# Air gripper for 60 mm round pipes

**Who needs it and why**
- Builders of take-out robots for plastics machines lift finished pipes out one at a time. They fit the gripper to their own arms, air lines and switches.
- Volume: 1,000 a year.

**The work**
- Plastic pipes of 60 mm outside diameter, up to 0.3 kg, dry, up to 60 °C. No scratches.
- Threefold reserve against slipping along the pipe at 6 bar.
- The gripper comes at the pipe from the side. The pipe may lie 1 mm off the gripper's axis.
- The machine still locates the pipe during gripping, so the gripper may push it sideways with 10 N at most.
- The nest that receives the pipe catches it up to 8 mm off centre.
- Closing takes 0.8 s, set by the machine's flow control.

**What it must fit**
- Bracket up to 4 mm thick with a 10.5 mm hole for an M10 x 1 thread. Some builders use two M4 screws 16 mm apart instead.
- One 6 x 4 mm hose on an M5 port, reachable from the top or the front. Filtered air at 6 bar, 8 bar at most. Pressure grips, venting releases.
- The builder's own round 4 mm magnetic cylinder switch, which must report when the gripper has shut on nothing. Its position must be adjustable.

**Limits**
- At most 100 mm wide, 160 mm long with its hose fitting, and 25 mm thick along the pipe, whether open or shut.
- At most 130 g.
- A sideways knock of 80 N on the tips must not bend it.
- Life of 5 million grips without regreasing.
- Indoors, with some oil mist.

---

**What a 0.3 kg pipe asks of the grip**

The hardest hold is with the pipe upright, when only friction carries it. The weight is 2.9 N, and threefold reserve makes 8.8 N. I assume a friction of 0.5 between rubber and dry plastic, so two pads must each press with 8.8 N. The pipe's centre will lie about 52 mm below the jaw pivots, so each jaw needs 0.46 N m at 6 bar, after the losses and the opening spring.

**Reaching round the pipe through a narrow mouth**

The pads should reach below the pipe's widest point, so that a hanging pipe rests on them. They must still let it in from the side.

Parallel jaws are the first option. Pads that reach 37 degrees below the middle stand 24 mm from the axis there. To pass a pipe that lies 1 mm off, each jaw must travel 31 - 24 = 7 mm, on slides that also carry the tilting load.

Swinging jaws do it with a plain pin each. I put the pivots 20 mm apart and give each jaw 16 degrees. The open pads leave 63.4 mm at their narrowest, or 1.7 mm beside a centred pipe. The jaws meet the pipe after 6.6 degrees, and the rest of the swing shows that the gripper is empty.

**Two pistons in a thin body**

One piston along the shank could spread both jaws. A 12 mm bore gives 0.6 N/mm² x 113 mm² = 68 N at 6 bar, but the jaws would share it. Through a straight linkage that leaves 4 N at each pad and a reserve of 1.4. A wedge could win force back, for more stroke, more friction and another sliding part.

Two opposed pistons in one cross bore each give the full 68 N. Seal drag takes about 5 N, and I allow 7% for greased friction. The spring takes 15 N at the piston. With the piston 15 mm above the pivot, (0.93 x 63 - 15) x 15 mm = 0.65 N m remains, or 12 N at each pad. The reserve is 4.2. A 10 mm bore would leave about 7 N and a reserve of 2.4, which is too little. The 12 mm bore leaves 1.5 mm of wall in a body 15 mm thick.

Each piston has a domed nose that pushes on a flat of the jaw's tail. The flat leans 8 degrees one way when open and 8 the other when shut, so the tilt puts at most 14% of the push on the piston as side load. The stroke is 4.2 mm. Acetal pistons run on a hard-anodised bore, each with a bought 9 x 12 mm lip seal.

**Settling round a pipe that is still held**

Gear teeth between the jaws would centre the pipe, and would drag one that the machine still locates. I leave the jaws independent. Both pistons share one air chamber, so pressure builds only when the second pad lands, and on a centred pipe the two pushes then differ by friction alone: (2 x 5 + 2 x 0.07 x 63) x 15/52.5 = 5.4 N at the pipe, and 6.3 N at 8 bar. With the pipe 1 mm off, the noses' levers differ by 0.4 mm, which adds 85 x 0.4/52.5 = 0.6 N at 8 bar.

The price is that a similar side force moves a held pipe. It can shift 6 mm before one jaw reaches its open stop, which the nest accepts.

**Opening without air**

One hose means that a spring must open the jaws. Separate springs at the pivots could differ and upset the balance. One compression spring between the jaws pushes both equally.

It lies 8 mm below the pivots, in a pocket in each jaw, and passes through a hole in the body's central web. These keep it from buckling. It has 24 coils of 0.9 mm wire, is 43 mm long when free and 32 mm when fitted, and at 2.1 N/mm it gives 23 N open. The nose touches the open jaw a little above the bore's axis, with an effective lever of 16.7 mm. That leaves 23 x 8/16.7 = 11 N at each piston, against an estimated 9 N to break a seal loose.

**Jaws and pads**

Steel jaws would add about 75 g to the pair and break the mass limit, so the jaws are 6061-T6 aluminium. The lever is 8 mm thick in an 8.2 mm slot, and the claw below the body widens to 12 mm. Level with the pipe's centre the claw is 5 mm deep. An 80 N knock at the tip gives 80 x 19 = 1,520 N mm there, on about 38 mm³ beside the pad's groove: 40 MPa. This slim arc keeps the open gripper at 88 mm. The stress is higher beside the spring pocket: 80 x 63.5 = 5,080 N mm on about 47 mm³, or 110 MPa, against a yield of 240 MPa.

The pads are nitrile, which stands oil mist and 60 °C. Rubber studs touch the pipe, and a key in a groove backs up the bond.

Each jaw turns on a hardened 3 mm dowel. At 8 bar, piston, spring and pad load it with 85 + 27 + 18 = 130 N, or 9 MPa in its two shear planes.

**A shank that carries air and takes knocks**

The M10 x 1 shank is 14 mm long, enough for a 4 mm bracket between two 3.5 mm nuts. Its root has a rounded relief of 8.7 mm with a 3.5 mm airway inside. An 80 N knock gives 80 x 112.5 = 9,000 N mm on 63 mm³, or 143 MPa, 0.6 of yield before any notch effect. The shank is one piece with the body, because the front port crosses the place where a separate stud would screw in.

Two 4.3 mm holes, 16 mm apart, serve the builders who use screws. Barb and plug can change places between the two M5 ports. The barb has a 0.5 mm orifice, which softens the closing if the machine's flow control is left open.

**Reporting an empty grip**

A 6 x 5 mm magnet sits in the left piston. The switch slides in a round slot across the front, 14.9 mm from the bore's axis, where a magnet of this size gives about 4 mT. Engraved millimetre marks help to set it. With a centred pipe the piston stops at 1.8 mm, and with no pipe at 4.2 mm. A pipe pushed to one side brings the two nearer, to an estimated 1.1 mm.

**Making a thousand a year**

The body is sawn from bar, its shank turned and the rest milled. A casting would still need its bore, pin holes, slots and threads machined. The bore is cut to 12.03 mm, and hard anodising closes it to 12. Pin holes and threads are masked. The jaws are milled from plate, and one shape serves both sides when turned over. Pads are compression moulded, pistons turned from rod, and the spring is coiled. Seals, magnet, dowels, nuts and port fittings are bought.

**Assembly and service**

Pads are bonded into the jaws first. The greased pistons go in from both ends of the bore. The left jaw slides in from its side and is pinned, the spring passes through the web into its pocket, and the right jaw closes over the free end and is pinned too. Plug, nuts and barb follow, then a leak test at 8 bar. The pin holes go right through, so the dowels can be driven out to change seals. A worn pad is changed with its jaw.

**Check against the brief**

- Payload and reserve: 4.2 against 3 by calculation; the friction is to be tested.
- No scratches: to be tested.
- Pipe 1 mm off: met, with 1.7 mm of room.
- Side push: about 7 N at most by estimate against 10 N; to be tested.
- Nest: met, 6 mm against 8 mm.
- Closing in 0.8 s: met with the machine's flow control, since the orifice alone would let the empty jaws shut in about 0.02 s.
- Release on venting: to be tested, since 11 N of spring force stands against an estimated 9 N of seal drag.
- Air at 8 bar: met for strength, with 0.8 x 6/1.5 = 3 MPa of hoop stress in the bore wall against a yield of 240 MPa; tightness is to be tested on each gripper.
- Bracket, screws, hose and ports: met. Two nuts and a 4 mm bracket take 11 mm of the shank's 12 mm of thread, the screw holes are 16 mm apart, and the barb for 6 x 4 mm hose fits the M5 port on top or in front.
- Switch: it fits and adjusts; telling an empty grip from a pipe held far off centre is to be tested.
- Size: met with the hose on top. Width is 88 mm open against 100 mm, length 136 mm open and under 142 mm shut against 160 mm, thickness 19 mm over plug and nuts against 25 mm. With the barb in front, the thickness is about 27 mm against 25 mm: missed. Before release with the hose in front, that port needs an elbow fitting that stands at most 25 - 7.5 - 9.3 = 8.2 mm off the body, beside half the body and half a nut; whether one so low can be bought with the 0.5 mm orifice has to be found out, and the model doesn't have it.
- Mass: met, about 110 g against 130 g.
- Knock: the shank is at 0.6 of yield; the whole gripper is to be tested.
- Temperature and oil mist: met by the rubber and plastic, since nitrile stands oil and about 100 °C, and acetal oil and about 90 °C, against 60 °C. The pads' adhesive isn't specified yet and must be chosen for both.
- 5 million grips: to be tested. The spring has reserve for strokes onto a pipe but hardly any for endless empty strokes.
- Volume: the processes suit 1,000 a year; not costed.

Two other weak spots remain. Losing air drops the pipe, so the instructions must forbid use without a guard that keeps people out from under the pipe's whole path. Opening depends on seal drag, so the first lot of seals must be measured.

design.py (build123d, millimetres) builds the pieces and their assembly, and ends with product, the parts list, where each made piece names the folder of its shop programs. Its other words: bodies: what moves as one, the first standing still; joins: how the copies of a body hold; joints: a tree, each at 0 in the pose drawn; stops: copies that meet at the end of a range; followers: pushed along until they touch; springs: their two ends; order: each copy with the way it comes from, and how far; show: about six seconds of the product at work; stands: false if it is held, hung or bolted down; mounted: what a wall, door or bench holds; set: formed after fitting; part_of: the larger machine; yearly: how many are made in a year; spec: the ratings, loads, sizes and flows of such a product; drives: what moves each axis; tools: tool points with their payload.

FILE: design.py
"""Pneumatic round pipe gripper, size 60: two lever jaws, closed by two opposed pistons and opened by a spring."""
import math

from build123d import *


def sin(degrees):
    return math.sin(math.radians(degrees))


def cos(degrees):
    return math.cos(math.radians(degrees))


def tan(degrees):
    return math.tan(math.radians(degrees))


EDGE = 0.3  # broken edges and lead-ins
DRILL_POINT = 140  # carbide drills
COAT = 0.03  # hard anodising on body and jaws; half of it grows outward, so it closes a hole by this much

# Mechanism. A depth is measured down from the body's top face.
PIVOT_X, PIVOT_DEPTH = 10, 40
SWING = 16  # of each jaw, from open to shut
INPUT_ARM = 15  # pivot to piston axis
SPRING_ARM = 8  # pivot to spring axis
WORK_D = 60  # the pipe that the pads fit
LEAN = SWING / 2  # faces that lean so far in the open jaw stand square at half stroke
STROKE = 2 * INPUT_ARM * tan(LEAN)

# Body: origin in the middle of the top face, front toward -Y
BODY_W, BODY_L = 29, 57
BODY_T = 15
NOSE = 2  # chamfer on the front cheek's end and on both corners
LIP_L = 2.3  # the rear cheek runs on behind the claws
LIP_T = 1.1  # 0.4 clear of the claws
MOUNT_PITCH, MOUNT_D, MOUNT_DEPTH = 16, 4.3, 4.7  # for two M4 screws
PIN_HOLE_D = 2.985  # reamed to P7 and masked: 0.008 to 0.024 tight on the m6 dowel
# Clamped with its head on the bracket, the shank bears a 100 N knock on the tips. Held clear between the nuts, it is at 0.6 of yield from 80 N.
SHANK_D, SHANK_PITCH, SHANK_L = 10, 1, 14  # M10x1, for a 10.5 hole in a bracket
SHANK_CHAMFER = 0.7
RELIEF_D, RELIEF_W = 8.7, 2  # fully rounded, since the shank bends most here
PORT_D, PORT_PITCH, PORT_CORE = 5, 0.8, 4.2  # both air ports are M5, as for ISO 16030 fittings
PORT_MOUTH = 5.4
PORT_FULL_THREAD = 6  # barb and plug enter 5 and 5.2
PORT_TAPPED = PORT_FULL_THREAD + 2.5 * PORT_PITCH  # with the tap's lead
PORT_DRILLED = PORT_TAPPED + 2 * PORT_PITCH
AIRWAY_D = 3.5  # from the ports to the middle of the bore
BORE_D = 12  # H8 over its hard anodising, on which the seals run greased
BORE_CUT_D = BORE_D + COAT  # fine bored to Ra 0.4 before the coat
BORE_DEPTH = PIVOT_DEPTH - INPUT_ARM
MOUTH_D, MOUTH_L, MOUTH_ANGLE = 12.8, 2.2, 30  # takes the seal's lip past the channel's edges
SLOT_W, SLOT_R = 8.2, 3.2  # the jaws' slot and its end corners
CHANNEL_FROM, CHANNEL_X = 14.5, 12.5  # the tail's channel; its floor is the opening stop
FORK_FROM, WEB_T = 32.5, 6  # the web between the forks is the closing stop
WEB_HOLE_D = 7.5  # shelters and guides the spring
WEB_HOLE_DEPTH = PIVOT_DEPTH + SPRING_ARM - 0.5  # the spring bows upward as the jaws shut
SENSOR_DEPTH, SENSOR_MOUTH = 11.2, 3.4  # C-slot for a round 4 mm cylinder switch, which reports "shut on nothing"
SENSOR_D, SENSOR_SUNK = 4.1, 1.8
TICKS, TICK_PITCH, TICK_CUT = 14, 1, 0.2  # the switch's scale: ticks to each side of zero, as many true millimetres as fill the face
TICK_SHORT, TICK_LONG = 1.4, 2.2

# Jaw: origin on its pivot, drawn as the right jaw stands when open
LEVER_T = 8
CLAW_T = 12
STEP_DROP = 18.3  # pivot to the step between lever and claw
BACK_CENTRE, BACK_R = (-PIVOT_X, -52.3), 44
SEAT_CENTRE, SEAT_R = (-4, -52.5), 33
TIP_Z, TIP_OUTER_R, TIP_INNER_R = -71.5, 2, 0.8
TAIL_TOP, TAIL_R = (7.1, 22.5), 2
KNEE, KNEE_R = (7.9, 8), 100
WAIST, WAIST_R = (7.4, -12), 10
RIB_ROOT, RIB_PEAK, RIB_FOOT = (7, 15.7), (10.9, 14.2), (7, -6.5)  # stiffens the tail behind the piston
RIB_T = 6
RIB_PEAK_R = 1.5
RIB_ROOT_R = 1.6
LAND_X, LAND_Z = CHANNEL_X - PIVOT_X, 20  # the tail rests on its land; the piston bears below it
FACE_END_Z, FACE_END_R = 11, 10  # below the piston's face the tail thickens again
BOSS_R, NECK_X, NECK_R = 3.5, 3, 3.2
HEEL_OFFSET = PIVOT_X - WEB_T / 2  # the heel lies flat on the web when the jaw is shut
PIVOT_HOLE_D = 3.07  # reamed; hard anodising closes it to 3.04, and it runs greased on the dowel
POCKET_D, POCKET_L = 6.4, 9.5  # seats and guides the spring; the lever has 25 MPa here when it grips at 8 bar
GROOVE_W, GROOVE_DEEP, GROOVE_END_R, GROOVE_INSET = 4, 1.5, 8, 11  # keys the pad; inset in degrees

# Pad: origin in the centre of the jaw's seat, its middle on +X. Its teeth are a field of studs between two plain margins.
PAD_W = CLAW_T - 2 * EDGE
PAD_FROM, TEETH, TOOTH_ANGLE = -32, 33, 3
PAD_ARC = TEETH * TOOTH_ANGLE
PAD_MIDDLE, PAD_TO = PAD_FROM + PAD_ARC / 2, PAD_FROM + PAD_ARC
TOOTH_ROWS, ROW_PITCH = 6, 1.6
TOOTH_H, TOOTH_LAND, TOOTH_FLANK = 0.7, 0.6, 25
GLUE_GAP = 0.1  # round the key

# Piston: along Z, from its back to its nose
PISTON_D, PISTON_L, DOME_R = BORE_D - 0.1, 12.7, 15  # the two backs stay 0.7 apart, so the tails reach their stops
SPACER_D, SPACER_L = 9.2, 0.5  # keeps the air inlet clear
GLAND_D, GLAND_W, GLAND_FROM = 9, 2.5, 2.8  # the groove of a 9 x 12 pneumatic lip seal
MAGNET_D, MAGNET_L, MAGNET_SEAT_D = 6, 5, 6.1  # gives 4 mT in the sensor slot
RIM_D, RIM_T = 5, 0.6  # staked cold over the magnet, which heat would weaken

# Opening spring: 23 N open, 27 N on the pipe and 33 N shut, which is 11, 15 and 22 N at each piston.
# Its wire has 520, 610 and 750 MPa there; shut on nothing, its bow adds about 100. Pockets and web keep it from buckling.
SPRING_D, SPRING_WIRE, SPRING_COILS, SPRING_FREE = 6, 0.9, 24, 43
SPRING_FITTED = 2 * (PIVOT_X - BOSS_R + POCKET_L)

# Bought parts
PIN_D, PIN_L, PIN_LEAD = 3, 14, 0.5  # ISO 8734
CUP_H, CUP_HOLLOW, CUP_LIP_T = 2, 1.1, 0.4  # the piston's lip seal, open toward the air
CUP_HEEL_PLAY, CUP_LIP_SPREAD = 0.1, 0.15  # drawn as sold, before groove and bore fold its lips in
NUT_AF, NUT_T = 16, 3.5
NUT_HEIGHTS, NUT_TURNS = (2, 7.25), (20, 0)
BARB_AF, BARB_HEX_H, BARB_THREAD_L, BARB_BORE = 7, 2.3, 6, 2.5
BARB_D, BARB_NECK_D, BARB_TIP_D = 4.7, 3.9, 3.3  # for hose 6 x 4
BARB_NECK_L, BARB_PITCH, BARB_LAND, BARB_L = 1.5, 2.7, 1.2, 7.4
ORIFICE_D, ORIFICE_L = 0.5, 1  # in the barb's stud: empty jaws take 0.02 s at least to shut, and land with 0.007 J each at 6 bar
BARB_SEAL_D, BARB_SEAL_T = 7, 1
PLUG_D, PLUG_H, PLUG_THREAD_L, PLUG_KEY, PLUG_SOCKET_L = 7.6, 1.4, 6, 3, 2.2
PLUG_SEAL_D, PLUG_SEAL_T = 8.4, 0.8
SEAL_BORE = 5.1  # both port seals are hard gaskets, clamped by their thread

# Ratings. Forces are in N, torques in N m.
RATED_BAR, MAX_BAR = 6, 8
CLOSING_S = 0.8  # as the host's flow control sets it
SEAL_DRAG = 5  # of one greased lip seal under pressure; vented, it runs at 3 and breaks away at 9 at most
SPRING_GRIP = 15  # at each piston, on the pipe
EFFICIENCY = 0.93  # of the greased nose, skirt and pivot
PAYLOAD_KG = 0.3

UP = (Align.CENTER, Align.CENTER, Align.MIN)
DOWN = (Align.CENTER, Align.CENTER, Align.MAX)


def piston_force(bar):
    return round(bar / 10 * math.pi * BORE_D**2 / 4) - SEAL_DRAG


def jaw_torque(bar):
    """What is left for a 60 mm pipe: at 6 bar, 0.65 N m, or 12 N at each pad."""
    return round((EFFICIENCY * piston_force(bar) - SPRING_GRIP) * INPUT_ARM / 1000, 2)


def corner(sketch, near):
    return sketch.vertices().sort_by_distance((*near, 0))[0]


def polygon(*points, mode=Mode.ADD):
    return Polygon(*points, align=None, mode=mode)


def port_cutter():
    """An M5 port along -Z: lead-in, thread, core hole and drill point."""
    mouth, major, core = PORT_MOUTH / 2, PORT_D / 2, PORT_CORE / 2
    with BuildPart() as port:
        with BuildSketch(Plane.XZ):
            polygon((0, 0), (mouth, 0), (major, major - mouth), (major, -PORT_TAPPED), (core, -PORT_TAPPED), (core, -PORT_DRILLED),
                    (0, -PORT_DRILLED - core / tan(DRILL_POINT / 2)))
        revolve(axis=Axis.Z)
    return port.part


def hole_cutter(d, length):
    """A through hole along Z, centred, with a lead-in at both ends."""
    r, half = d / 2, length / 2
    with BuildPart() as hole:
        with BuildSketch(Plane.XZ):
            polygon((0, -half), (r + EDGE, -half), (r, EDGE - half), (r, half - EDGE), (r + EDGE, half), (0, half))
        revolve(axis=Axis.Z)
    return hole.part


def tick_cutter(length):
    """One engraved vee, from the origin along -Y."""
    with BuildPart() as tick:
        with BuildSketch(Plane.XZ):
            polygon((-TICK_CUT, 0), (0, -TICK_CUT), (TICK_CUT, 0))
        extrude(amount=length)
        with Locations((0, -length, 0)):
            Cone(0, TICK_CUT, TICK_CUT, align=DOWN)
    return tick.part


def tick_ends():
    """X and depth of each tick's lower end."""
    edge = SENSOR_DEPTH + SENSOR_MOUTH / 2
    return [(k * TICK_PITCH, edge + (TICK_SHORT if k % 5 else TICK_LONG)) for k in range(-TICKS, TICKS + 1)]


def make_body():
    half_w, half_t, end = BODY_W / 2, BODY_T / 2, BODY_L + LIP_L
    front = Plane.XZ.offset(half_t)
    with BuildPart() as body:
        with BuildSketch(Plane.XZ) as outline:
            Rectangle(BODY_W, end, align=(Align.CENTER, Align.MAX))
            chamfer(outline.vertices().group_by(Axis.Y)[0], NOSE + LIP_L)
        extrude(amount=half_t, both=True)
        faces = body.faces()
        chamfer(faces.sort_by(Axis.Y)[0].edges() + faces.sort_by(Axis.Y)[-1].edges() + faces.sort_by(Axis.Z)[-1].edges().filter_by(Axis.Y), EDGE)
        with BuildSketch(Plane.YZ):  # nose of the front cheek, and the step to the rear lip
            polygon((-half_t, NOSE - BODY_L), (NOSE - half_t, -BODY_L), (half_t - LIP_T, -BODY_L), (half_t - LIP_T, -end), (-half_t, -end))
        extrude(amount=half_w, both=True, mode=Mode.SUBTRACT)

        with BuildSketch(Plane.XZ):  # threaded shank with its relief
            r, foot = SHANK_D / 2, (RELIEF_D + RELIEF_W) / 2
            polygon((0, 0), (foot, 0), (r, RELIEF_W / 2), (r, SHANK_L - SHANK_CHAMFER), (r - SHANK_CHAMFER, SHANK_L), (0, SHANK_L))
            with Locations((foot, RELIEF_W / 2)):
                Circle(RELIEF_W / 2, mode=Mode.SUBTRACT)
        revolve(axis=Axis.Z)

        for side in (-1, 1):
            flank = Plane(origin=(side * half_w, 0, 0), x_dir=(0, side, 0), z_dir=(side, 0, 0))
            for start, floor in ((CHANNEL_FROM, CHANNEL_X), (FORK_FROM, WEB_T / 2)):  # channel, then fork
                with BuildSketch(flank), Locations((0, -start)):
                    RectangleRounded(SLOT_W, end, SLOT_R, align=(Align.CENTER, Align.MAX))
                extrude(amount=floor - half_w, mode=Mode.SUBTRACT)
            with BuildSketch(flank), Locations((0, EDGE - CHANNEL_FROM)):  # lead-in for the jaw
                RectangleRounded(SLOT_W + 2 * EDGE, end, SLOT_R + EDGE, align=(Align.CENTER, Align.MAX))
            extrude(amount=-EDGE, taper=45, mode=Mode.SUBTRACT)

        with BuildSketch(Plane.XY.offset(-BORE_DEPTH)):  # cylinder bore with both mouths
            r, mouth, x = BORE_CUT_D / 2, MOUTH_D / 2, half_w - MOUTH_L
            cone = (mouth - r) / tan(MOUTH_ANGLE)
            polygon((-half_w, 0), (half_w, 0), (half_w, mouth), (x, mouth), (x - cone, r), (cone - x, r), (-x, mouth), (-half_w, mouth))
        revolve(axis=Axis((0, 0, -BORE_DEPTH), (1, 0, 0)), mode=Mode.SUBTRACT)
        with Locations(Plane.YZ), Locations((0, -WEB_HOLE_DEPTH)):
            add(hole_cutter(WEB_HOLE_D, WEB_T), mode=Mode.SUBTRACT)

        with Locations((0, 0, SHANK_L)):  # air passages
            add(port_cutter(), mode=Mode.SUBTRACT)
            Cylinder(AIRWAY_D / 2, SHANK_L + BORE_DEPTH, align=DOWN, mode=Mode.SUBTRACT)
        with Locations(front), Locations((0, -MOUNT_DEPTH)):
            add(port_cutter(), mode=Mode.SUBTRACT)

        with Locations(Plane.XZ):
            with Locations((-MOUNT_PITCH / 2, -MOUNT_DEPTH), (MOUNT_PITCH / 2, -MOUNT_DEPTH)):
                add(hole_cutter(MOUNT_D, BODY_T), mode=Mode.SUBTRACT)
            with Locations((-PIVOT_X, -PIVOT_DEPTH), (PIVOT_X, -PIVOT_DEPTH)):
                add(hole_cutter(PIN_HOLE_D, BODY_T), mode=Mode.SUBTRACT)

        with BuildSketch(Plane.YZ), Locations((SENSOR_SUNK - half_t, -SENSOR_DEPTH)):  # sensor slot
            Circle(SENSOR_D / 2)
            Rectangle(SENSOR_SUNK, SENSOR_MOUTH, align=(Align.MAX, Align.CENTER))
        extrude(amount=half_w, both=True, mode=Mode.SUBTRACT)
        for x, depth in tick_ends():
            with Locations(front), Locations((x, -SENSOR_DEPTH)):
                add(tick_cutter(depth - SENSOR_DEPTH), mode=Mode.SUBTRACT)
    return body.part


def heel_x(z):
    return -(HEEL_OFFSET + z * sin(SWING)) / cos(SWING)


def jaw_outline():
    """Tail, pivot boss, heel and claw, as seen from the front."""
    heel_top = (BOSS_R * cos(SWING) - HEEL_OFFSET) / sin(SWING)
    heel_end = (heel_x(SEAT_CENTRE[1]), SEAT_CENTRE[1])
    face_end, neck = (LAND_X + (LAND_Z - FACE_END_Z) * tan(LEAN), FACE_END_Z), (NECK_X, BOSS_R)
    with BuildSketch() as outline:
        with Locations(BACK_CENTRE):
            Circle(BACK_R)
        polygon((-BOSS_R, 0), (-BOSS_R, heel_top), heel_end, (heel_end[0], TIP_Z), (BACK_R, TIP_Z), (BACK_R, 0), mode=Mode.INTERSECT)
        with Locations(SEAT_CENTRE):
            Circle(SEAT_R, mode=Mode.SUBTRACT)
        polygon((LAND_X, TAIL_TOP[1]), (LAND_X, LAND_Z), face_end, neck, (-BOSS_R, BOSS_R), (-BOSS_R, heel_top), (WAIST[0], heel_top), WAIST, KNEE, TAIL_TOP)
        for near, radius in ((face_end, FACE_END_R), (neck, NECK_R), ((-BOSS_R, BOSS_R), BOSS_R), (WAIST, WAIST_R), (KNEE, KNEE_R),
                             (TAIL_TOP, TAIL_R), ((BACK_R, TIP_Z), TIP_OUTER_R), ((0, TIP_Z), TIP_INNER_R)):
            fillet(corner(outline, near), radius)
    return outline.sketch


def claw_outline():
    """The part of the jaw below the step, which is thicker than the slot."""
    with BuildSketch() as claw:
        add(jaw_outline())
        with Locations(Rotation(0, 0, LEAN)), Locations((0, -STEP_DROP)):
            Rectangle(4 * BACK_R, 2 * BACK_R, align=(Align.CENTER, Align.MAX), mode=Mode.INTERSECT)
    return claw.sketch


def rib_outline(root_r=RIB_ROOT_R):
    """The jaw's middle layer, with the rib on the back of the tail."""
    with BuildSketch() as rib:
        add(jaw_outline())
        polygon(RIB_ROOT, RIB_FOOT, RIB_PEAK)
        fillet(corner(rib, RIB_ROOT), root_r)
        fillet(corner(rib, RIB_PEAK), RIB_PEAK_R)
    return rib.sketch


def groove_outline(middle=0, play=0):
    """The groove that keys the pad, about the centre of the seat."""
    with BuildSketch() as groove:
        with BuildLine(mode=Mode.PRIVATE) as path:
            CenterArc((0, 0), SEAT_R + GROOVE_DEEP - GROOVE_END_R, middle - PAD_ARC / 2 + GROOVE_INSET, PAD_ARC - 2 * GROOVE_INSET)
        SlotArc(path.wire(), 2 * (GROOVE_END_R - play))
        Circle(SEAT_R - 0.5, mode=Mode.SUBTRACT)
    return groove.sketch


def make_jaw():
    with BuildPart() as jaw:
        extrude(Plane.XZ * claw_outline(), amount=CLAW_T / 2, both=True)
        faces = jaw.faces().sort_by(Axis.Y)
        chamfer(faces[0].edges() + faces[-1].edges(), EDGE)
        extrude(Plane.XZ * jaw_outline(), amount=LEVER_T / 2, both=True)
        extrude(Plane.XZ * rib_outline(), amount=RIB_T / 2, both=True)
        extrude(Plane.XZ * Pos(*SEAT_CENTRE) * groove_outline(PAD_MIDDLE), amount=GROOVE_W / 2, both=True, mode=Mode.SUBTRACT)
        with Locations(Plane.XZ):
            add(hole_cutter(PIVOT_HOLE_D, LEVER_T), mode=Mode.SUBTRACT)
        with Locations(Plane(origin=(-BOSS_R, 0, -SPRING_ARM), z_dir=(-1, 0, 0))):  # spring pocket with its lead-in
            Cylinder(POCKET_D / 2, POCKET_L, align=DOWN, mode=Mode.SUBTRACT)
            Cone(POCKET_D / 2, POCKET_D / 2 + EDGE, EDGE, align=DOWN, mode=Mode.SUBTRACT)
    return jaw.part


def tooth():
    """One stud: its land lies on x = 0, and its foot runs on along +X into the pad."""
    land, height = TOOTH_LAND / 2, TOOTH_H + 0.1
    foot = land + height * tan(TOOTH_FLANK)
    with BuildPart() as stud:
        for plane, mode in ((Plane.XY, Mode.ADD), (Plane.XZ, Mode.INTERSECT)):
            with BuildSketch(plane):
                polygon((0, -land), (height, -foot), (height, foot), (0, land))
            extrude(amount=2 * foot, both=True, mode=mode)
    return stud.part


def make_pad():
    with BuildPart() as pad:
        with BuildSketch(Plane.XZ):
            with BuildLine(mode=Mode.PRIVATE) as strip:
                back = CenterArc((0, 0), SEAT_R, -PAD_ARC / 2, PAD_ARC)
                face = CenterArc((0, 0), WORK_D / 2 + TOOTH_H, -PAD_ARC / 2, PAD_ARC)
                Line(back @ 0, face @ 0)
                Line(back @ 1, face @ 1)
            make_face(strip.edges())
        extrude(amount=PAD_W / 2, both=True)
        extrude(Plane.XZ * groove_outline(play=GLUE_GAP), amount=GROOVE_W / 2 - GLUE_GAP, both=True)
        with Locations(Plane.XZ), PolarLocations(WORK_D / 2, TEETH, (TOOTH_ANGLE - PAD_ARC) / 2, PAD_ARC):
            with Locations(*[(0, 0, (k - (TOOTH_ROWS - 1) / 2) * ROW_PITCH) for k in range(TOOTH_ROWS)]):
                add(tooth())
    return pad.part


def dome_rim():
    """Height at which the piston's domed nose meets its skirt."""
    return PISTON_L - DOME_R + math.sqrt(DOME_R**2 - (PISTON_D / 2) ** 2)


def make_piston():
    r, spacer, gland = PISTON_D / 2, SPACER_D / 2, GLAND_D / 2
    with BuildPart() as piston:
        with BuildSketch(Plane.XZ):
            with BuildLine():
                Polyline((0, PISTON_L), (0, 0), (spacer, 0), (spacer, SPACER_L),
                         (r - EDGE, SPACER_L), (r, SPACER_L + EDGE / tan(MOUTH_ANGLE)), (r, GLAND_FROM), (gland, GLAND_FROM),
                         (gland, GLAND_FROM + GLAND_W), (r, GLAND_FROM + GLAND_W), (r, dome_rim()))
                RadiusArc((r, dome_rim()), (0, PISTON_L), -DOME_R)
            make_face()
        revolve(axis=Axis.Z)
    return piston.part


def make_magnet_piston():
    with BuildPart() as piston:
        add(make_piston())
        Cylinder(RIM_D / 2, RIM_T, align=UP, mode=Mode.SUBTRACT)
        with Locations((0, 0, RIM_T)):
            Cylinder(MAGNET_SEAT_D / 2, MAGNET_L, align=UP, mode=Mode.SUBTRACT)
    return piston.part


def ring(outer, inner, length):
    with BuildPart() as part:
        Cylinder(outer / 2, length, align=UP)
        Cylinder(inner / 2, length, align=UP, mode=Mode.SUBTRACT)
    return part.part


def make_spring():
    """The room that the coil takes up between the open jaws."""
    return ring(SPRING_D, SPRING_D - 2 * SPRING_WIRE, SPRING_FITTED)


def make_piston_seal():
    """A U-cup with its heel on z = 0 and its lips toward -Z."""
    inner, outer = GLAND_D / 2, BORE_D / 2
    inner_lip, outer_lip = inner - CUP_LIP_SPREAD, outer + CUP_LIP_SPREAD
    with BuildPart() as seal:
        with BuildSketch(Plane.XZ):
            polygon((inner, 0), (inner_lip, -CUP_H), (inner_lip + CUP_LIP_T, -CUP_H), ((inner + outer) / 2, CUP_HOLLOW - CUP_H),
                    (outer_lip - CUP_LIP_T, -CUP_H), (outer_lip, -CUP_H), (outer - CUP_HEEL_PLAY, 0))
        revolve(axis=Axis.Z)
    return seal.part


def make_magnet():
    with BuildPart() as magnet:
        Cylinder(MAGNET_D / 2, MAGNET_L, align=UP)
        chamfer(magnet.edges().filter_by(GeomType.CIRCLE), 0.2)
    return magnet.part


def make_pivot_pin():
    with BuildPart() as pin:
        with BuildSketch(Plane.XZ):
            r, half = PIN_D / 2, PIN_L / 2
            polygon((0, -half), (r - PIN_LEAD * tan(15), -half), (r, PIN_LEAD - half), (r, half), (0, half))
        revolve(axis=Axis.Z)
        fillet(pin.edges().group_by(Axis.Z)[-1], 0.08 * PIN_D)
    return pin.part


def hexagon(af, height):
    """A hexagon on z = 0 whose corners are turned off at 30 degrees on both faces."""
    face, tip = 0.48 * af, 0.58 * af
    drop = (tip - face) * tan(30)
    with BuildPart() as part:
        with BuildSketch(Plane.XZ):
            polygon((0, 0), (face, 0), (tip, drop), (tip, height - drop), (face, height), (0, height))
        revolve(axis=Axis.Z)
        with BuildSketch():
            RegularPolygon(af / 2, 6, major_radius=False)
        extrude(amount=height, mode=Mode.INTERSECT)
    return part.part


def make_nut():
    with BuildPart() as nut:
        add(hexagon(NUT_AF, NUT_T))
        with Locations((0, 0, NUT_T / 2)):
            add(hole_cutter(SHANK_D, NUT_T), mode=Mode.SUBTRACT)
    return nut.part


def make_hose_barb():
    ridge, neck = BARB_D / 2, BARB_NECK_D / 2
    first = BARB_HEX_H + BARB_NECK_L
    second, top = first + BARB_PITCH, BARB_HEX_H + BARB_L
    with BuildPart() as barb:
        Cylinder(PORT_D / 2, BARB_THREAD_L, align=DOWN)
        chamfer(barb.edges().group_by(Axis.Z)[0], PORT_PITCH / 2)
        add(hexagon(BARB_AF, BARB_HEX_H))
        with BuildSketch(Plane.XZ):
            polygon((0, BARB_HEX_H), (neck, BARB_HEX_H), (neck, first), (ridge, first), (ridge, first + BARB_LAND), (neck, second),
                    (ridge, second), (ridge, second + BARB_LAND), (BARB_TIP_D / 2, top), (0, top))
        revolve(axis=Axis.Z)
        with Locations((0, 0, top)):
            Hole(BARB_BORE / 2, top + BARB_THREAD_L - ORIFICE_L)
        Hole(ORIFICE_D / 2)
    return barb.part


def make_barb_seal():
    return ring(BARB_SEAL_D, SEAL_BORE, BARB_SEAL_T)


def make_port_plug():
    with BuildPart() as plug:
        Cylinder(PORT_D / 2, PLUG_THREAD_L, align=DOWN)
        chamfer(plug.edges().group_by(Axis.Z)[0], PORT_PITCH / 2)
        Cylinder(PLUG_D / 2, PLUG_H, align=UP)
        fillet(plug.edges().group_by(Axis.Z)[-1], 0.5)
        with BuildSketch(Plane.XY.offset(PLUG_H)):
            RegularPolygon(PLUG_KEY / 2, 6, major_radius=False)
        extrude(amount=-PLUG_SOCKET_L, mode=Mode.SUBTRACT)
        chamfer(plug.faces().sort_by(Axis.Z)[-1].inner_wires()[0].edges(), EDGE)
    return plug.part


def make_plug_seal():
    return ring(PLUG_SEAL_D, SEAL_BORE, PLUG_SEAL_T)


# Places. Side -1 is the left, +1 the right.
SIDES = (-1, 1)
TOP_HEIGHT = PIVOT_DEPTH - TIP_Z  # the open tips are at z = 0
PIVOT_Z, BORE_Z = TOP_HEIGHT - PIVOT_DEPTH, TOP_HEIGHT - BORE_DEPTH
SPRING_Z, PORT_Z, SHANK_TOP = PIVOT_Z - SPRING_ARM, TOP_HEIGHT - MOUNT_DEPTH, TOP_HEIGHT + SHANK_L
PISTON_BACK = PIVOT_X + LAND_X + (LAND_Z - INPUT_ARM) * tan(LEAN) + DOME_R * (1 - 1 / cos(LEAN)) - PISTON_L  # its nose touches the tail
GRIP_X, GRIP_Z = PIVOT_X + SEAT_CENTRE[0] + WORK_D / 2, PIVOT_Z + SEAT_CENTRE[1]  # on the open pad, level with the centre of its seat
GRIP_ANGLE = round(math.degrees(math.asin((PIVOT_X + SEAT_CENTRE[0]) / -SEAT_CENTRE[1])), 1)  # both pads lie on the pipe


def jaw_place(side):
    return Location((side * PIVOT_X, 0, PIVOT_Z), (0, 0, 90 - side * 90))


def piston_place(side):
    return Location((side * PISTON_BACK, 0, BORE_Z), (0, side * 90, 0))


if __name__ == "__main__":
    body, jaw, pad, spring = make_body(), make_jaw(), make_pad(), make_spring()
    piston_seal, pin, nut = make_piston_seal(), make_pivot_pin(), make_nut()
    assembly = Compound(children=[
        Location((0, 0, TOP_HEIGHT)) * body,  # Body-1
        *[jaw_place(side) * jaw for side in SIDES],  # Jaw
        *[jaw_place(side) * Location((SEAT_CENTRE[0], 0, SEAT_CENTRE[1]), (0, -PAD_MIDDLE, 0)) * pad for side in SIDES],  # Pad
        *[Location((side * PIVOT_X, 0, PIVOT_Z), (90, 0, 0)) * pin for side in SIDES],  # Pivot pin
        piston_place(-1) * make_magnet_piston(),  # Magnet piston-1
        piston_place(1) * make_piston(),  # Piston-1
        *[piston_place(side) * Location((0, 0, GLAND_FROM + GLAND_W)) * piston_seal for side in SIDES],  # Piston seal
        piston_place(-1) * Location((0, 0, RIM_T)) * make_magnet(),  # Magnet-1
        Location((-SPRING_FITTED / 2, 0, SPRING_Z), (0, 90, 0)) * spring,  # Opening spring-1
        *[Location((0, 0, TOP_HEIGHT + height), (0, 0, turn)) * nut for height, turn in zip(NUT_HEIGHTS, NUT_TURNS)],  # Nut
        Location((0, 0, SHANK_TOP)) * make_barb_seal(),  # Barb seal-1
        Location((0, 0, SHANK_TOP + BARB_SEAL_T)) * make_hose_barb(),  # Hose barb-1
        Location((0, -BODY_T / 2, PORT_Z), (90, 0, 0)) * make_plug_seal(),  # Plug seal-1
        Location((0, -BODY_T / 2 - PLUG_SEAL_T, PORT_Z), (90, 0, 0)) * make_port_plug(),  # Port plug-1
    ])


def thread(male, d, pitch, start, end):
    return {"male": male, "d": d, "pitch": pitch, "from": start, "to": end}


ALUMINIUM, BROWN = "aluminium 6061-T6", "#57423a anodised aluminium"
HANDS = (("left", -1, 1), ("right", 1, 2))  # name, side, number of its copies
PISTONS = {"left": "Magnet piston-1", "right": "Piston-1"}


def fit_jaw(hand, side, n):
    """A pointed slave pin from the back lines the jaw up and holds it; the dowel pushes it out as it goes in."""
    return [{"group": f"{hand} jaw", "steps": [{"put": [f"Jaw-{n}"]}, {"put": [f"Pad-{n}"], "from": [-side, 0, -0.3], "travel": 40}]},
            {"put": [f"@{hand} jaw"], "from": [side, 0, 0], "travel": 25},
            {"put": [f"Pivot pin-{n}"], "from": [0, -1, 0], "travel": 20}]


def jaws_to(angle, seconds):
    travel = STROKE * angle / SWING
    return {"move": {"left piston": travel, "right piston": travel}, "seconds": seconds}


# Supply: filtered air, 6 bar and 8 at most, from a 3/2 valve and a one-way flow control on the host. It runs through the barb's orifice,
# the shank and the airway to the room between the pistons. Venting opens the jaws. The gripper has no electric parts.
# Bore, lip seals, piston noses, spring and pivots are greased for life at assembly, with NLGI 2 pneumatic grease.
product = {
    "name": "Pneumatic round pipe gripper, size 60",
    "yearly": 1000,
    "part_of": "take-out robot",
    "stands": False,
    "mounted": ["Nut-1", "Nut-2"],  # they stand loose as delivered, and are drawn tight on the host's bracket, which isn't drawn
    "pieces": {
        "Body": {"folder": "body", "material": ALUMINIUM, "finish": BROWN, "threads": [
            thread(True, SHANK_D, SHANK_PITCH, [0, 0, SHANK_L], [0, 0, RELIEF_W]),
            thread(False, PORT_D, PORT_PITCH, [0, 0, SHANK_L], [0, 0, SHANK_L - PORT_TAPPED]),
            thread(False, PORT_D, PORT_PITCH, [0, -BODY_T / 2, -MOUNT_DEPTH], [0, PORT_TAPPED - BODY_T / 2, -MOUNT_DEPTH])]},
        "Jaw": {"folder": "jaw", "material": ALUMINIUM, "finish": BROWN},
        "Pad": {"folder": "pad", "material": "rubber NBR", "finish": "#1230b0 rubber"},
        "Piston": {"folder": "piston", "material": "acetal (POM)", "finish": "black plastic"},
        "Magnet piston": {"folder": "magnet_piston", "material": "acetal (POM)", "finish": "black plastic", "set": True},
        "Opening spring": {"folder": "opening_spring", "material": "spring steel", "finish": "blackened steel"},
        "Piston seal": {"bought": f"pneumatic piston lip seal (U-cup) {GLAND_D} x {BORE_D} x {CUP_H}, nitrile, 10 bar", "material": "rubber NBR", "finish": "black rubber",
                        "grams": 0.1},
        "Magnet": {"bought": f"MAGNET {MAGNET_D}x{MAGNET_L}"},
        "Pivot pin": {"bought": f"hardened dowel pin {PIN_D} m6 x {PIN_L}, steel, ISO 8734", "material": "hardened steel, 60 HRC", "finish": "ground steel", "grams": 0.8},
        "Nut": {"bought": f"thin panel nut M10x1, hexagon {NUT_AF}, {NUT_T} thick, nickel-plated brass", "material": "brass", "finish": "nickel", "grams": 4.1,
                "threads": [thread(False, SHANK_D, SHANK_PITCH, [0, 0, 0], [0, 0, NUT_T])]},
        "Hose barb": {"bought": f"miniature hose barb fitting M5 with fixed orifice {ORIFICE_D}, hose 4 mm, straight, nickel-plated brass, 10 bar",
                      "material": "brass", "finish": "nickel", "grams": 2, "threads": [thread(True, PORT_D, PORT_PITCH, [0, 0, 0], [0, 0, -BARB_THREAD_L])]},
        "Barb seal": {"bought": f"sealing washer M5, {SEAL_BORE} x {BARB_SEAL_D} x {BARB_SEAL_T}, red nylon", "material": "PA6", "finish": "#b8322c plastic", "grams": 0.03},
        "Port plug": {"bought": "blanking screw plug M5, stainless steel, hexagon socket 3", "material": "stainless steel 304", "finish": "stainless steel", "grams": 1.2,
                      "threads": [thread(True, PORT_D, PORT_PITCH, [0, 0, 0], [0, 0, -PLUG_THREAD_L])]},
        "Plug seal": {"bought": f"sealing washer M5, {SEAL_BORE} x {PLUG_SEAL_D} x {PLUG_SEAL_T}, black nylon", "material": "PA6", "finish": "black plastic", "grams": 0.03},
    },
    "bodies": {
        "body": ["Body-1"],
        "left finger": ["Jaw-1", "Pad-1"],
        "right finger": ["Jaw-2", "Pad-2"],
        "left ram": ["Magnet piston-1", "Piston seal-1", "Magnet-1"],
        "right ram": ["Piston-1", "Piston seal-2"],
    },
    "joins": [*[[f"Pad-{n}", f"Jaw-{n}", "glue"] for _, _, n in HANDS], *[[f"Pivot pin-{n}", "Body-1", "press"] for _, _, n in HANDS],
              ["Magnet piston-1", "Magnet-1", "stake"]],
    "joints": [
        *[{"name": f"{hand} jaw", "type": "hinge", "on": "body", "moves": f"{hand} finger", "at": [side * PIVOT_X, 0, PIVOT_Z], "axis": [0, side, 0],
           "range": [0, SWING]} for hand, side, _ in HANDS],
        *[{"name": f"{hand} piston", "type": "slide", "on": "body", "moves": f"{hand} ram", "at": [side * PISTON_L / 2, 0, BORE_Z], "axis": [side, 0, 0],
           "range": [0, STROKE]} for hand, side, _ in HANDS],
    ],
    "followers": [{"joint": f"{hand} jaw", "between": [f"Jaw-{n}", PISTONS[hand]], "toward": -1} for hand, _, n in HANDS],
    "stops": [{"joint": f"{hand} jaw", "at": angle, "between": [f"Jaw-{n}", "Body-1"]} for hand, _, n in HANDS for angle in (0, SWING)],
    "springs": [{"copy": "Opening spring-1", "from": ["left finger", [-SPRING_FITTED / 2, 0, SPRING_Z]], "to": ["right finger", [SPRING_FITTED / 2, 0, SPRING_Z]]}],
    "drives": [{"joint": f"{hand} piston", "by": ["Body-1", PISTONS[hand]], "rated": piston_force(RATED_BAR), "peak": piston_force(MAX_BAR),
                "speed": round(STROKE / CLOSING_S, 1), "brake": False} for hand, _, _ in HANDS],
    # There is one payload. Either pad carries all of it when the gripper lies on that side.
    "tools": [{"on": f"Pad-{n}", "at": [side * GRIP_X, 0, GRIP_Z], "payload_kg": PAYLOAD_KG} for _, side, n in HANDS],
    "order": [
        {"put": ["Body-1"]},
        {"group": "left piston", "steps": [{"put": ["Magnet piston-1"]}, {"put": ["Magnet-1"], "from": [1, 0, 0], "travel": 10},
                                           {"put": ["Piston seal-1"], "from": [1, 0, 0], "travel": 10}]},
        {"put": ["@left piston"], "from": [-1, 0, 0], "travel": 20},
        {"group": "right piston", "steps": [{"put": ["Piston-1"]}, {"put": ["Piston seal-2"], "from": [-1, 0, 0], "travel": 10}]},
        {"put": ["@right piston"], "from": [1, 0, 0], "travel": 20},
        *fit_jaw(*HANDS[0]),
        # The left pocket and the web hold the spring in line. Its free end stands 12 clear of the flank, where the right pocket takes it.
        {"put": ["Opening spring-1"], "from": [1, 0, 0], "travel": 40},
        *fit_jaw(*HANDS[1]),
        {"put": ["Plug seal-1"], "from": [0, -1, 0], "travel": 10},
        {"put": ["Port plug-1"], "from": [0, -1, 0], "travel": 10},
        {"put": ["Nut-1"], "from": [0, 0, 1], "travel": 20},
        {"put": ["Nut-2"], "from": [0, 0, 1], "travel": 20},
        {"put": ["Barb seal-1"], "from": [0, 0, 1], "travel": 10},
        {"put": ["Hose barb-1"], "from": [0, 0, 1], "travel": 10},
    ],
    "show": [jaws_to(GRIP_ANGLE, CLOSING_S), jaws_to(GRIP_ANGLE, 1), jaws_to(0, CLOSING_S), jaws_to(0, 0.6),
             jaws_to(SWING, CLOSING_S), jaws_to(SWING, 1), jaws_to(0, CLOSING_S)],
    "spec": {
        "size": [88, None, 136],
        "grams": 110,
        "mates": [["Body-1", "M10x1"], ["Body-1", "M5"]],
        # The jaws' torque is rated on the pipe.
        "work": [{"drive": f"{hand} piston", "by": "fluid", "out": f"{hand} jaw", "travel": SWING, "newtons": 1000 * jaw_torque(RATED_BAR),
                  "rated": piston_force(RATED_BAR)} for hand, _, _ in HANDS],
        "loads": [{"in": "Body-1", "bar": MAX_BAR}, *[{"joint": f"{hand} jaw", "newton_metres": piston_force(MAX_BAR) * INPUT_ARM / 1000} for hand, _, _ in HANDS]],
        "flows": [{"of": "air", "bar": MAX_BAR, "in": [0, 0, SHANK_TOP + BARB_SEAL_T + BARB_HEX_H + BARB_L - 1], "out": [0, 0, BORE_Z + (BORE_D + SPACER_D) / 4], "bore": ORIFICE_D}],
    },
}
